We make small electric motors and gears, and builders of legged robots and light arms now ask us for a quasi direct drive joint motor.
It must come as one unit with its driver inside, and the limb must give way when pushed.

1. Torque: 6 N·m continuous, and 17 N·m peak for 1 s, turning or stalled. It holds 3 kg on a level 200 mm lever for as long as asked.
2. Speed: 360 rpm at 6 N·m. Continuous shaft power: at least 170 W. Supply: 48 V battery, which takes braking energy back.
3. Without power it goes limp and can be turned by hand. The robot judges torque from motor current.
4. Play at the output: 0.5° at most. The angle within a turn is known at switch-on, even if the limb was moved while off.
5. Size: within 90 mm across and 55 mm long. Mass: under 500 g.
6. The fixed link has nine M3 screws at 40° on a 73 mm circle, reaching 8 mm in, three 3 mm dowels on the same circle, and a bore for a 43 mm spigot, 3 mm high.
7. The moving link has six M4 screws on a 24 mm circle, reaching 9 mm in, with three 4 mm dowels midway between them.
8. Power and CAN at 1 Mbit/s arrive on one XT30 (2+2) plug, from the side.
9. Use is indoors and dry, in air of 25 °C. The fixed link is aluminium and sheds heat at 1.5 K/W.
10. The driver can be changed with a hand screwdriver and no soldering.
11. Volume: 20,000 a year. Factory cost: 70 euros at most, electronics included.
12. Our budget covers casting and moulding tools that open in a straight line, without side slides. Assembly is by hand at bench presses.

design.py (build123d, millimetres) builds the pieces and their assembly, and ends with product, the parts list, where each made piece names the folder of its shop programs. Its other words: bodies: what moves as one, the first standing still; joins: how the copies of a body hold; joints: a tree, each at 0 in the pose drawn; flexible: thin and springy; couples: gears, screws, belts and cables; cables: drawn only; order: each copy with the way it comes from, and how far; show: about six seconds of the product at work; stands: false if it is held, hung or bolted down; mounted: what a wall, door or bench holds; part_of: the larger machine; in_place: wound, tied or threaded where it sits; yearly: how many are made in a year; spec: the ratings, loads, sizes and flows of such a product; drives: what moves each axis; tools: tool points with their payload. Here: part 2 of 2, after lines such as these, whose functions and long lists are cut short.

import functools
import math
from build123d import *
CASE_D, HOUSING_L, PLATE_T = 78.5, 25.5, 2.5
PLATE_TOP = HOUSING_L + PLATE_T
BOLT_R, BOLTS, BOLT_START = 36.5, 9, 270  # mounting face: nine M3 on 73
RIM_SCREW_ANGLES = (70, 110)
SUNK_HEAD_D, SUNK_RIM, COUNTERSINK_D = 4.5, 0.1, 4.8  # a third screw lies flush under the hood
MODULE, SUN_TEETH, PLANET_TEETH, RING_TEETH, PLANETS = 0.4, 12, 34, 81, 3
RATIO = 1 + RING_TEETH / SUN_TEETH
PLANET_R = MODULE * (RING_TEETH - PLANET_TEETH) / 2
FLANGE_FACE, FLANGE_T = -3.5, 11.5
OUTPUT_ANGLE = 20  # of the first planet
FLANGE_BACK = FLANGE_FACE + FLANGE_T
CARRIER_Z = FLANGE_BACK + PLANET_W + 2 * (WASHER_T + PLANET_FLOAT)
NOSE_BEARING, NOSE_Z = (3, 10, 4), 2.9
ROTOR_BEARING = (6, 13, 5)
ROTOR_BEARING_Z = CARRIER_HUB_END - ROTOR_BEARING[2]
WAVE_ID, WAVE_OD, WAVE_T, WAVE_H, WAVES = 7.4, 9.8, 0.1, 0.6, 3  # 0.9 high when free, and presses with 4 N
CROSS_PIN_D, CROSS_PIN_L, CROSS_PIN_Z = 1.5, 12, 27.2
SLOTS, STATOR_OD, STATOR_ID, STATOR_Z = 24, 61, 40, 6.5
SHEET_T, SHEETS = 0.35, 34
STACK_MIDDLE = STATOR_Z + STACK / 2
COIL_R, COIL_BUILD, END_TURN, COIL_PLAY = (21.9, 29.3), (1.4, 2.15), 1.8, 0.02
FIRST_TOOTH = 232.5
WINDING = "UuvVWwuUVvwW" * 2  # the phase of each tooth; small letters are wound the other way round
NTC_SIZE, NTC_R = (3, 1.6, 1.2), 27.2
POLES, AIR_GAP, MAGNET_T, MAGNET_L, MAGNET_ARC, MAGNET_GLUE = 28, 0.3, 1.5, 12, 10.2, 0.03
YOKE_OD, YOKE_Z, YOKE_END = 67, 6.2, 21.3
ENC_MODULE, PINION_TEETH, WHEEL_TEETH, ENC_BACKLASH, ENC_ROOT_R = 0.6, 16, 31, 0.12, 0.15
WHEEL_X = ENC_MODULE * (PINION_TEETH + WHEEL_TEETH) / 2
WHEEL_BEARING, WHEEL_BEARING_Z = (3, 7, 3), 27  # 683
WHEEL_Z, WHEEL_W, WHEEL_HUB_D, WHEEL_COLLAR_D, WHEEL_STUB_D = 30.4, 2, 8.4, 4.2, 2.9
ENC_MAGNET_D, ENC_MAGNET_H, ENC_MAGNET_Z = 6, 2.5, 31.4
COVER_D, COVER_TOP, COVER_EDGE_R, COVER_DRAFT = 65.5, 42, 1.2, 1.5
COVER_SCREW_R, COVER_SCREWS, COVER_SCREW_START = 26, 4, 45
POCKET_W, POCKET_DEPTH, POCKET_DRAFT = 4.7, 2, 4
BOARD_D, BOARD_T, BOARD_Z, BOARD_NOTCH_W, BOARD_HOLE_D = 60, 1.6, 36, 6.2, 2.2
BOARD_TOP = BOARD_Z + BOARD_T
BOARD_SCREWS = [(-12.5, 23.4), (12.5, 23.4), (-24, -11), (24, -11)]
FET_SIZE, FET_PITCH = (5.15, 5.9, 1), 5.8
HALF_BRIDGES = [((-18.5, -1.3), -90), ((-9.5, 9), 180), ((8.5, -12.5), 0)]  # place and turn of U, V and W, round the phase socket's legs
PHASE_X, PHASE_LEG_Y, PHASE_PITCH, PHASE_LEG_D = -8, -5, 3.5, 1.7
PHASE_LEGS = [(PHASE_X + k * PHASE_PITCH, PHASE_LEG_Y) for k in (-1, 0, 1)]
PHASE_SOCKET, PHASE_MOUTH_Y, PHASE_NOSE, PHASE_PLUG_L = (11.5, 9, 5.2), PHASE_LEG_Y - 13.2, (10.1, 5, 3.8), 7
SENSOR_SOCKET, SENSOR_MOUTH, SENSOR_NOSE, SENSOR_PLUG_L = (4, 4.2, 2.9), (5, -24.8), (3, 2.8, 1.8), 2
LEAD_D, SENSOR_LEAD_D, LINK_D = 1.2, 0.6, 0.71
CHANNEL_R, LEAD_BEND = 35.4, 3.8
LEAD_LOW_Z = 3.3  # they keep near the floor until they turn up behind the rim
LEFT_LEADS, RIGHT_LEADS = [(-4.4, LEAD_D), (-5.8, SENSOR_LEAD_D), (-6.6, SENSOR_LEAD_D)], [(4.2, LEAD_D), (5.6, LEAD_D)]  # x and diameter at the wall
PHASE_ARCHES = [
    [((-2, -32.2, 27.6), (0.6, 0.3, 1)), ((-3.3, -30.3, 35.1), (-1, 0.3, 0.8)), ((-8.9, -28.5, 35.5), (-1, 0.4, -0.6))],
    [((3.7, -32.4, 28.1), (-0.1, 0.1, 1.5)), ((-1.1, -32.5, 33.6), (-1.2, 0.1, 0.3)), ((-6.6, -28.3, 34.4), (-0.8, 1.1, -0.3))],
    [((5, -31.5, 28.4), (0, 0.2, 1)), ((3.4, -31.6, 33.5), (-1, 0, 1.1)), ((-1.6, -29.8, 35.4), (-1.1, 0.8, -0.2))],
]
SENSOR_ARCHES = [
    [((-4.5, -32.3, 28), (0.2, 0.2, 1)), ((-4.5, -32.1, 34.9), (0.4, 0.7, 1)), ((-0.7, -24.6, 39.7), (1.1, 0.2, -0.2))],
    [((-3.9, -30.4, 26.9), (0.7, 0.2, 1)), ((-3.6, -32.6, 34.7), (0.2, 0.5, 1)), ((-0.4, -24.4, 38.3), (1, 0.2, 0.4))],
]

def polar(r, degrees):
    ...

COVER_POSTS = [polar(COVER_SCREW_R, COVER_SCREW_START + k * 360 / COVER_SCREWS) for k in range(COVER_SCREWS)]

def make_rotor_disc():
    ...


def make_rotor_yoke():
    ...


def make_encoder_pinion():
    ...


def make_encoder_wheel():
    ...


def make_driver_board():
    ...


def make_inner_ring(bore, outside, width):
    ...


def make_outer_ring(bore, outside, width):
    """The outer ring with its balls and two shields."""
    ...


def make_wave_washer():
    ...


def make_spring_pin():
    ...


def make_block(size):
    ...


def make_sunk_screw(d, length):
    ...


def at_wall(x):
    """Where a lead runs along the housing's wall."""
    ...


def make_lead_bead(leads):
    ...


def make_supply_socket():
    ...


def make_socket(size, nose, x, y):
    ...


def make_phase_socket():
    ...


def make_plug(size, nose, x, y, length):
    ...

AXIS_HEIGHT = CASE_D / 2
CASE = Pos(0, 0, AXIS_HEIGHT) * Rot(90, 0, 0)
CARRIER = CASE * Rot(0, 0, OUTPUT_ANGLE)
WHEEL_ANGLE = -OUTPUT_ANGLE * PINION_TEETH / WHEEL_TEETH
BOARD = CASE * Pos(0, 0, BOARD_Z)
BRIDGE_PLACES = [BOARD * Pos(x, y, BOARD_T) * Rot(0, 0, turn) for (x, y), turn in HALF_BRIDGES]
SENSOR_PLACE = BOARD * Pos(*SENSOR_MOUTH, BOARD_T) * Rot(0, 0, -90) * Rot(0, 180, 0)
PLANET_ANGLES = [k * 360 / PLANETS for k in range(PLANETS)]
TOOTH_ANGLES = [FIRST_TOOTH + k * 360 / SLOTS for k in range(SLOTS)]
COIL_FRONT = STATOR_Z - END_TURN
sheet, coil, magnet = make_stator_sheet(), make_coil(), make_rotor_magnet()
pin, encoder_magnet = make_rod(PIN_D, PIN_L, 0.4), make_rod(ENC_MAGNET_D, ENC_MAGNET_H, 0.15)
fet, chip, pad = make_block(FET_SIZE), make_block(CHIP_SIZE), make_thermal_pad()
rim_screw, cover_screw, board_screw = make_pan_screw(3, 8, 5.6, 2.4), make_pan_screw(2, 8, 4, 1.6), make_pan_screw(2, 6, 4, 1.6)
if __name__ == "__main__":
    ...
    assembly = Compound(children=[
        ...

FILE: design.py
        CARRIER * Pos(0, 0, NOSE_Z - WAVE_H) * make_wave_washer(),  # Wave washer-1
        CASE * Pos(0, 0, NOSE_Z) * make_inner_ring(*NOSE_BEARING),  # Nose bearing inner-1
        CASE * Pos(0, 0, NOSE_Z) * make_outer_ring(*NOSE_BEARING),  # Nose bearing outer-1
        CASE * Pos(0, 0, ROTOR_BEARING_Z) * make_inner_ring(*ROTOR_BEARING),  # Rotor bearing inner-1
        CASE * Pos(0, 0, ROTOR_BEARING_Z) * make_outer_ring(*ROTOR_BEARING),  # Rotor bearing outer-1
        *[CASE * Pos(0, 0, STATOR_Z + k * SHEET_T) * Rot(0, 0, FIRST_TOOTH) * sheet for k in range(SHEETS)],  # Stator sheet
        *[CASE * Pos(0, 0, STACK_MIDDLE) * Rot(0, 0, a) * coil for a in TOOTH_ANGLES],  # Stator coil
        CASE * Rot(0, 0, FIRST_TOOTH) * Pos(NTC_R, 0, COIL_FRONT) * Rot(180, 0, 0) * make_block(NTC_SIZE),  # Thermistor-1
        CARRIER * make_rotor_disc(),  # Rotor disc-1
        CARRIER * Pos(0, CROSS_PIN_L / 2, CROSS_PIN_Z) * Rot(90, 0, 0) * make_spring_pin(),  # Cross pin-1
        CARRIER * make_rotor_yoke(),  # Rotor yoke-1
        *[CARRIER * Pos(0, 0, STACK_MIDDLE) * Rot(0, 0, k * 360 / POLES) * magnet for k in range(POLES)],  # Rotor magnet
        CARRIER * make_encoder_pinion(),  # Encoder pinion-1
        CASE * Pos(WHEEL_X, 0, 0) * Rot(0, 0, WHEEL_ANGLE) * make_encoder_wheel(),  # Encoder wheel-1
        CASE * Pos(WHEEL_X, 0, WHEEL_BEARING_Z) * make_inner_ring(*WHEEL_BEARING),  # Wheel bearing inner-1
        CASE * Pos(WHEEL_X, 0, WHEEL_BEARING_Z) * make_outer_ring(*WHEEL_BEARING),  # Wheel bearing outer-1
        *[CASE * Pos(x, 0, ENC_MAGNET_Z) * encoder_magnet for x in (0, WHEEL_X)],  # Encoder magnet
        BOARD * make_driver_board(),  # Driver board-1
        *[BOARD * Pos(x, 0, 0) * Rot(180, 0, 0) * chip for x in (0, WHEEL_X)],  # Encoder chip
        *[place * Pos(side * FET_PITCH / 2, 0, 0) * fet for place in BRIDGE_PLACES for side in (-1, 1)],  # MOSFET
        *[place * Pos(0, 0, FET_SIZE[2]) * pad for place in BRIDGE_PLACES],  # Thermal pad
        BOARD * make_supply_socket(),  # Supply socket-1
        BOARD * make_phase_socket(),  # Phase socket-1
        BOARD * make_plug(PHASE_SOCKET, PHASE_NOSE, PHASE_X, PHASE_MOUTH_Y, PHASE_PLUG_L),  # Phase plug-1
        SENSOR_PLACE * make_socket(SENSOR_SOCKET, SENSOR_NOSE, 0, 0),  # Sensor socket-1
        SENSOR_PLACE * make_plug(SENSOR_SOCKET, SENSOR_NOSE, 0, 0, SENSOR_PLUG_L),  # Sensor plug-1
        *[BOARD * Pos(x, y, BOARD_T) * board_screw for x, y in BOARD_SCREWS],  # Board screw
        *[CASE * Pos(*polar(BOLT_R, a), PLATE_TOP) * Rot(0, 0, a) * rim_screw for a in RIM_SCREW_ANGLES],  # Rim screw
        CASE * Pos(*polar(BOLT_R, BOLT_START), PLATE_TOP + SUNK_RIM - (COUNTERSINK_D - SUNK_HEAD_D) / 2) * make_sunk_screw(3, 8),  # Plate screw-1
        CASE * make_lead_bead(LEFT_LEADS),  # Left lead bead-1
        CASE * make_lead_bead(RIGHT_LEADS),  # Right lead bead-1
        *[CASE * Pos(x, y, COVER_TOP - POCKET_DEPTH) * Rot(0, 0, 30) * cover_screw for x, y in COVER_POSTS],  # Cover screw
    ])


def way(x, y, z):
    """A direction of the actuator in the product's frame."""
    return [round(x, 3), round(-z, 3), round(y, 3)]


def at(x, y, z):
    return way(x, y + AXIS_HEIGHT, z)


def copies(name, count, first=1):
    return [f"{name}-{k}" for k in range(first, first + count)]


def wire(d, finish, *points):
    return {"d": d, "finish": finish, "through": [["case", at(*p), way(*t)] for p, t in points]}


def motor_lead(d, finish, start, channel_x, arch, end):
    """From start at the stator's front to end on the back of a plug, both (point, direction)."""
    y = at_wall(channel_x)[1]
    out = Vector(channel_x - start[0][0], y - start[0][1]).normalized()
    bend = [((channel_x - LEAD_BEND * (1 - sin) * out.X, y - LEAD_BEND * (1 - sin) * out.Y, LEAD_LOW_Z + LEAD_BEND * (1 - cos)), (cos * out.X, cos * out.Y, sin))
            for cos, sin in (polar(1, angle) for angle in (0, 30, 60, 90))]
    return wire(d, finish, start, *bend, ((channel_x, y, YOKE_END - 0.5), (0, 0, 1)), *arch, end)


def phase_lead(tooth, finish, place, leg):
    angle, channel_x = TOOTH_ANGLES[tooth], place[0]
    start = (*polar(COIL_R[1] - 1.5, angle), COIL_FRONT - LEAD_D / 2)
    heading = Vector(channel_x - start[0], -CHANNEL_R - start[1]).normalized()
    return motor_lead(LEAD_D, finish, (start, (heading.X, heading.Y, -0.2)), channel_x, PHASE_ARCHES[leg],
                      ((PHASE_LEGS[leg][0], PHASE_MOUTH_Y - PHASE_PLUG_L, BOARD_Z - PHASE_SOCKET[2] / 2), (-0.3, 1, -0.2)))


def sensor_lead(side, place, arch):
    spot = Vector(NTC_R, (NTC_SIZE[1] / 2)).rotate(Axis.Z, FIRST_TOOTH) + Vector(*polar(0.8 * side, FIRST_TOOTH))
    return motor_lead(SENSOR_LEAD_D, "white PTFE", ((spot.X, spot.Y, COIL_FRONT - NTC_SIZE[2] + SENSOR_LEAD_D / 2), (*polar(1, FIRST_TOOTH + 90), -0.1)),
                      place[0], arch, ((SENSOR_MOUTH[0] - SENSOR_PLUG_L, SENSOR_MOUTH[1] + 0.5 * side, BOARD_TOP + SENSOR_SOCKET[2] / 2), (1, 0, 0)))


def link(a, b, r):
    """Winding wire from the coil on tooth a to that on tooth b, along the stator's front at radius r."""
    first, last = (FIRST_TOOTH + k * 360 / SLOTS for k in (a, b))
    steps, turn = abs(b - a), math.copysign(90, b - a)
    spots = [(first + (last - first) * k / steps, LINK_D / 2 if k in (0, steps) else 1.5 * LINK_D) for k in range(steps + 1)]
    return wire(LINK_D, "copper", *[((*polar(r, angle), COIL_FRONT - drop), (*polar(1, angle + turn), 0)) for angle, drop in spots])


def winding_links():
    """Eight coils in series for each phase; the last three meet in the star point."""
    links, ends = [], []
    for phase, start, r in (("U", 1, 22.8), ("V", 3, 23.6), ("W", 5, 24.4)):
        teeth = [k for k in range(start, start + SLOTS) if WINDING[k % SLOTS].upper() == phase]
        links += [link(a, b, r) for a, b in zip(teeth, teeth[1:])]
        ends.append(teeth[-1])
    return links + [link(a, b, 25.2) for a, b in zip(ends, ends[1:])]


AXIS, REAR, FRONT = way(0, 0, 1), way(0, 0, 1), way(0, 0, -1)
SHEET_NAMES, COIL_NAMES, MAGNET_NAMES = copies("Stator sheet", SHEETS), copies("Stator coil", SLOTS), copies("Rotor magnet", POLES)
EACH_PLANET, BEAD_NAMES, PAD_NAMES = range(1, PLANETS + 1), ["Left lead bead-1", "Right lead bead-1"], copies("Thermal pad", len(HALF_BRIDGES))


def put(names, side=REAR, travel=45):
    return {"put": [names] if isinstance(names, str) else names, "from": side, "travel": travel}


def bearing(name, number=1):
    return [f"{name} outer-{number}", f"{name} inner-{number}"]


def bearing_rings(name, bought):
    return {f"{name} {ring}": {"bought": bought, "material": "bearing steel 100Cr6", "finish": "steel"} for ring in ("inner", "outer")}


product = {
    "name": "Quasi-direct-drive joint actuator, 48 V, 17 N m",
    "yearly": 20000,
    "pieces": {
        "Housing": {"folder": "housing", "material": "aluminium A380", "finish": "#0c0c10 gloss paint"},
        "Rear plate": {"folder": "rear_plate", "material": "aluminium A380", "finish": "#0c0c10 gloss paint"},
        "Cover": {"folder": "cover", "material": "aluminium A380", "finish": "#1b1a22 matt paint"},
        "Output flange": {"folder": "output_flange", "material": "aluminium 7075-T6", "finish": "#14161c anodised"},
        "Rear carrier": {"folder": "rear_carrier", "material": "aluminium 7075-T6", "finish": "aluminium"},
        "Ring gear": {"folder": "ring_gear", "material": "alloy steel 42CrMo4", "finish": "steel"},
        "Sun shaft": {"folder": "sun_shaft", "material": "case-hardening steel 16MnCr5", "finish": "blackened steel"},
        "Planet gear": {"folder": "planet_gear", "material": "case-hardening steel 16MnCr5", "finish": "steel"},
        "Stator sheet": {"folder": "stator_sheet", "material": "electrical steel M270-35A", "finish": "#3f7d46 paint"},  # with insulating bonding varnish
        "Rotor disc": {"folder": "rotor_disc", "material": "aluminium A380", "finish": "aluminium"},
        "Rotor yoke": {"folder": "rotor_yoke", "material": "mild steel S235", "finish": "zinc steel"},
        "Encoder pinion": {"folder": "encoder_pinion", "material": "PPS-GF40", "finish": "black plastic"},
        "Encoder wheel": {"folder": "encoder_wheel", "material": "PBT-GF30", "finish": "white plastic"},
        "Driver board": {"folder": "driver_board", "material": "FR4", "finish": "green"},
        "Thermal pad": {"folder": "thermal_pad", "material": "silicone", "finish": "#7fa8c9 rubber"},  # soft, ceramic-filled gap pad
        **{f"Carrier bearing {ring}": {"bought": "thin-section ball bearing 6706-ZZ C3 30 x 37 x 4", "material": "bearing steel 100Cr6", "finish": "steel", "grams": grams}
           for ring, grams in (("inner", 2.5), ("outer", 4.6))},
        **bearing_rings("Nose bearing", "BEARING 623"),
        **bearing_rings("Rotor bearing", "BEARING 686"),
        **bearing_rings("Wheel bearing", "BEARING 683"),
        "Needle bush": {"bought": "drawn-cup needle bearing HK0408 4 x 8 x 8", "material": "bearing steel 100Cr6", "finish": "steel", "grams": 1.6},
        "Planet pin": {"bought": "needle roller DIN 5402-3 4 x 15.8, grade G2, hardened and ground", "material": "bearing steel 100Cr6", "finish": "steel", "grams": 1.55},
        "Cross pin": {"bought": "spring pin ISO 8752 1.5 x 12", "material": "spring steel", "finish": "blackened steel", "grams": 0.1},
        "Thrust washer": {"bought": "hardened shim washer 4 x 10 x 0.5", "material": "spring steel", "finish": "steel", "grams": 0.25},
        "Snap ring": {"bought": "internal snap ring for a 37 bore, 0.8 thick", "material": "spring steel", "finish": "steel", "grams": 1.5, "flexible": True},
        "Wave washer": {"bought": "wave washer 7.4 x 9.8 x 0.1, free height 0.9", "material": "spring steel", "finish": "steel", "grams": 0.03, "flexible": True},
        "Stator coil": {"bought": "enamelled copper wire 0.71, class H, 14 turns wound on the tooth", "material": "copper", "finish": "copper", "grams": 1.75},
        **{f"{side} lead bead": {"bought": "thick epoxy resin, class F, dispensed", "material": "epoxy", "finish": "grey plastic", "grams": 0.09} for side in ("Left", "Right")},
        "Thermistor": {"bought": "NTC thermistor 10k B3950", "material": "epoxy", "finish": "black plastic", "grams": 0.015},
        "Rotor magnet": {"bought": "arc magnet NdFeB N45SH 12 x 5.6 x 1.5", "material": "NdFeB", "finish": "nickel", "grams": 0.75},
        "Encoder magnet": {"bought": "MAGNET 6x2.5"},  # magnetised across its diameter
        "Encoder chip": {"bought": "magnetic encoder AS5047D, 14 bit, 3.3 V, TSSOP-14", "material": "epoxy", "finish": "black plastic", "grams": 0.06},
        "MOSFET": {"bought": "MOSFET BSC035N10NS5 100 V 100 A, 3.5 milliohm", "material": "epoxy", "finish": "black plastic", "grams": 0.1},
        "Supply socket": {"bought": "right-angle board socket XT30 (2+2), 15 A, 30 A peak, with CAN", "material": "PA6", "finish": "#17171c plastic", "grams": 2},
        "Phase socket": {"bought": "right-angle board socket MR30PW-M, 3 poles, 15 A, 30 A peak", "material": "PA6", "finish": "yellow plastic", "grams": 1.6},
        "Phase plug": {"bought": "cable plug MR30, 3 poles, 15 A, 30 A peak", "material": "PA6", "finish": "yellow plastic", "grams": 1.4},
        "Sensor socket": {"bought": "board socket JST SH, 2 poles", "material": "PA6", "finish": "white plastic", "grams": 0.06},
        "Sensor plug": {"bought": "cable plug JST SH, 2 poles", "material": "PA6", "finish": "white plastic", "grams": 0.03},
        # All screws go in with medium threadlocker. The carrier's are class 12.9, drawn to 2 N m on dry posts.
        "Carrier screw": {"bought": "ISO4762 M3x8", "finish": "blackened steel"},
        "Plate screw": {"bought": "countersunk screw M3 x 8 with small head 4.5, cross recess", "material": "steel", "finish": "blackened steel", "grams": 0.4,
                        "threads": [{"male": True, "d": 3, "pitch": 0.5, "from": [0, 0, -1], "to": [0, 0, -8]}]},
        "Rim screw": {"bought": "ISO7045 M3x8", "finish": "blackened steel"},
        "Cover screw": {"bought": "ISO7045 M2x8", "finish": "blackened steel"},
        "Board screw": {"bought": "ISO7045 M2x6"},
    },
    "bodies": {
        "case": ["Housing-1"],
        "output": ["Output flange-1", "Rear carrier-1", *copies("Planet pin", PLANETS), *copies("Thrust washer", 2 * PLANETS), *copies("Carrier screw", PLANETS),
                   *copies("Carrier bearing inner", 2), "Wave washer-1", "Nose bearing outer-1", "Rotor bearing outer-1"],
        "rotor": ["Sun shaft-1", "Rotor disc-1", "Cross pin-1", "Rotor yoke-1", *MAGNET_NAMES, "Nose bearing inner-1", "Rotor bearing inner-1", "Encoder pinion-1", "Encoder magnet-1"],
        **{f"planet {k}": [f"Planet gear-{k}", f"Needle bush-{k}"] for k in EACH_PLANET},
        "encoder wheel": ["Encoder wheel-1", "Encoder magnet-2", "Wheel bearing inner-1"],
    },
    "joins": [
        ["Ring gear-1", "Housing-1", "press"],  # plain pilot first, then the knurl, with retaining compound
        *[[f"Carrier bearing outer-{k}", "Housing-1", "glue"] for k in (1, 2)],  # retaining compound, on all outer rings but the nose bearing's, which slides
        *[[f"Snap ring-{k}", "Housing-1", "snap"] for k in (1, 2)],
        ["Carrier bearing inner-1", "Output flange-1", "press"], ["Carrier bearing inner-2", "Rear carrier-1", "press"],
        *[[f"Planet pin-{k}", "Output flange-1", "press"] for k in EACH_PLANET],
        *[[f"Needle bush-{k}", f"Planet gear-{k}", "press"] for k in EACH_PLANET],
        ["Rotor bearing outer-1", "Rear carrier-1", "glue"], ["Rotor bearing inner-1", "Sun shaft-1", "press"], ["Nose bearing inner-1", "Sun shaft-1", "press"],
        ["Rotor disc-1", "Sun shaft-1", "press"], ["Cross pin-1", "Sun shaft-1", "press"],  # the fit alone bears 5 N m of the sun's 2.2
        ["Rotor disc-1", "Rotor yoke-1", "press"],
        *[[name, "Rotor yoke-1", "glue"] for name in MAGNET_NAMES],
        *[[a, b, "glue"] for a, b in zip(SHEET_NAMES, SHEET_NAMES[1:])], [SHEET_NAMES[0], "Housing-1", "glue"],
        *[[name, SHEET_NAMES[0], "glue"] for name in COIL_NAMES], ["Thermistor-1", COIL_NAMES[0], "glue"],
        *[[name, "Housing-1", "glue"] for name in BEAD_NAMES],
        ["Encoder pinion-1", "Sun shaft-1", "glue"],  # on the flat
        ["Encoder magnet-1", "Encoder pinion-1", "glue"],
        ["Wheel bearing outer-1", "Rear plate-1", "glue"], ["Encoder wheel-1", "Wheel bearing inner-1", "glue"], ["Encoder magnet-2", "Encoder wheel-1", "glue"],
        *[[name, "Driver board-1", "solder"] for name in (*copies("MOSFET", 6), *copies("Encoder chip", 2), "Supply socket-1", "Phase socket-1", "Sensor socket-1")],
        ["Phase plug-1", "Phase socket-1", "press"], ["Sensor plug-1", "Sensor socket-1", "press"],  # held by their sprung contacts, and pulled by hand
        *[[name, "Cover-1", "glue"] for name in PAD_NAMES],  # they cling by their own tack until the cover squeezes them
    ],
    "joints": [
        {"name": "output", "type": "hinge", "on": "case", "moves": "output", "at": at(0, 0, FLANGE_FACE), "axis": AXIS},
        {"name": "rotor", "type": "hinge", "on": "output", "moves": "rotor", "at": at(0, 0, ROTOR_BEARING_Z), "axis": AXIS},
        *[{"name": f"planet {k}", "type": "hinge", "on": "output", "moves": f"planet {k}", "axis": AXIS,
           "at": at(*polar(PLANET_R, OUTPUT_ANGLE + a), (FLANGE_BACK + CARRIER_Z) / 2)} for k, a in zip(EACH_PLANET, PLANET_ANGLES)],
        {"name": "encoder wheel", "type": "hinge", "on": "case", "moves": "encoder wheel", "at": at(WHEEL_X, 0, WHEEL_Z), "axis": AXIS},
    ],
    # The rotor's bearings sit in the carrier, so its joint counts from there: 6.75 turns in it, 7.75 in the case.
    "couples": [
        *[{"follows": f"planet {k}", "drive": "output", "ratio": -RING_TEETH / PLANET_TEETH, "between": [f"Planet gear-{k}", "Ring gear-1"]} for k in EACH_PLANET],
        {"follows": "rotor", "drive": "planet 1", "ratio": -PLANET_TEETH / SUN_TEETH, "between": ["Sun shaft-1", "Planet gear-1"]},  # and the other two
        {"follows": "encoder wheel", "drive": "output", "ratio": -RATIO * PINION_TEETH / WHEEL_TEETH, "between": ["Encoder wheel-1", "Encoder pinion-1"]},
    ],
    # The motor gives 9.6 V per 1000 rpm and 0.87 N m an ampere at the output, with 0.37 ohm between lines: 6 N m at 360 rpm takes 7 A and 24 of
    # the bridge's 26 V; 23 A give 17 N m after losses, and in 10 s take the turning winding from 80 to 150 C, or one stalled phase from 25 to 150 C.
    # The driver sums each phase's heat from its own current, starts from the thermistor's reading, and cuts the current back at 155 C.
    # The rated torque holds with the front face bolted to a link that takes the 30 W of losses away at 1.5 K/W or better.
    "drives": [{"joint": "output", "by": [SHEET_NAMES[0], "Rotor yoke-1"], "rated": 6, "peak": 17, "speed": 2160, "brake": False}],
    "tools": [{"on": "Output flange-1", "at": at(0, 0, FLANGE_FACE), "payload_kg": 3}],
    # Rails: 48 V from the supply socket, 6 A rated and 13 A peak, fused in the robot; 12 V, 0.1 A from U2 for the gate drivers and U3;
    # 3.3 V, 0.15 A from U3 for the logic. All on the 48 V rail is rated 100 V; the bridge opens at 62 V, and D1 clamps from 67 V.
    # Motor: bridge Q1 to Q6, 7 A rated and 23 A peak, through the phase socket and three PTFE leads of 0.5 mm2; U10 to U12 read its shunts.
    # Thermistor: an analogue input of U1, through the sensor socket and two leads. Encoders: U7 and U8 on the board, by SPI, each with its own select and data line.
    # CAN, 1 Mbit/s: U9, on the supply socket's two small contacts. There is no brake or fan; the robot's stop button cuts the 48 V.
    "cables": [
        phase_lead(1, "yellow PTFE", LEFT_LEADS[0], 0), phase_lead(3, "red PTFE", RIGHT_LEADS[0], 1), phase_lead(5, "black PTFE", RIGHT_LEADS[1], 2),
        sensor_lead(-1, LEFT_LEADS[1], SENSOR_ARCHES[0]), sensor_lead(1, LEFT_LEADS[2], SENSOR_ARCHES[1]), *winding_links(),
    ],
    "order": [
        {"put": ["Housing-1"]},
        put(bearing("Carrier bearing"), FRONT, 10), put("Snap ring-1", FRONT, 10), put("Ring gear-1"),
        {"group": "stator", "steps": [
            {"put": SHEET_NAMES[:1]}, *[put(name, travel=5) for name in SHEET_NAMES[1:]],
            {"put": COIL_NAMES, "in_place": "wound"}, put("Thermistor-1", FRONT, 5)]},
        put("@stator"), {"put": BEAD_NAMES, "in_place": "poured"},
        *[{"group": f"planet {k}", "steps": [{"put": [f"Planet gear-{k}"]}, put(f"Needle bush-{k}", travel=12)]} for k in EACH_PLANET],
        {"group": "carrier", "steps": [
            {"put": ["Output flange-1"]}, put("Wave washer-1"), put(bearing("Nose bearing")), put(copies("Planet pin", PLANETS)),
            put(copies("Thrust washer", PLANETS)), *[put(f"@planet {k}") for k in EACH_PLANET],
            put(copies("Thrust washer", PLANETS, PLANETS + 1)), put("Rear carrier-1"), put(copies("Carrier screw", PLANETS))]},
        put("@carrier"), put(bearing("Carrier bearing", 2)), put("Snap ring-2"),  # the gears go in greased
        {"group": "rotor", "steps": [
            {"put": ["Rotor disc-1"]}, put("Sun shaft-1", FRONT, 20), put("Cross pin-1", way(*polar(1, OUTPUT_ANGLE + 90), 0), 20),
            put("Rotor yoke-1", FRONT, 20), put(MAGNET_NAMES, FRONT, 20),
            put(bearing("Rotor bearing"), FRONT, 25)]},  # once the rotor is balanced on its journals
        # The rotor is lowered between centres, the front one through the nose bearing, and turned into mesh. Its nose is pressed in against an anvil
        # under that bearing's inner ring; the 686 slides into its seat, and is held on the lip until the retaining compound has set.
        put("@rotor"),
        {"group": "pinion", "steps": [{"put": ["Encoder pinion-1"]}, put("Encoder magnet-1", travel=8)]},
        put("@pinion"),
        {"group": "plate", "steps": [{"put": ["Rear plate-1"]}, put(bearing("Wheel bearing"), travel=15), put("Encoder wheel-1", travel=15), put("Encoder magnet-2", travel=15)]},
        put("@plate"), put([*copies("Rim screw", 2), "Plate screw-1"]),
        {"group": "board", "steps": [
            {"put": ["Driver board-1"]}, put([*copies("MOSFET", 6), "Sensor socket-1"], travel=8),  # surface parts are all reflowed with the board
            put([*copies("Encoder chip", 2), "Supply socket-1", "Phase socket-1"], FRONT, 10)]},
        put("@board"), put(copies("Board screw", 4)),
        {"put": ["Phase plug-1"], "path": [way(0, -PHASE_NOSE[1] - 1, 0), way(0, 0, 10)]}, {"put": ["Sensor plug-1"], "path": [way(-SENSOR_NOSE[1] - 1, 0, 0), way(0, 0, 5)]},
        {"group": "cover", "steps": [{"put": ["Cover-1"]}, put(PAD_NAMES, FRONT, 20)]},
        put("@cover"), put(copies("Cover screw", COVER_SCREWS)),
    ],
    "show": [{"move": {"output": 90}, "seconds": 1.5}, {"move": {"output": -90}, "seconds": 2}, {"move": {"output": 360}, "seconds": 2.5, "steady": True}],
    "stands": False, "mounted": ["Housing-1"], "part_of": "legged robot or light arm",
    "spec": {
        "size": [CASE_D, COVER_TOP - FLANGE_FACE, CASE_D], "grams": 405, "volts": 48, "watts": 170,
        "mates": [["Housing-1", "PCD 73"], ["Output flange-1", "PCD 24"]],
        "loads": [{"joint": "output", "newton_metres": 17}],
    },
}
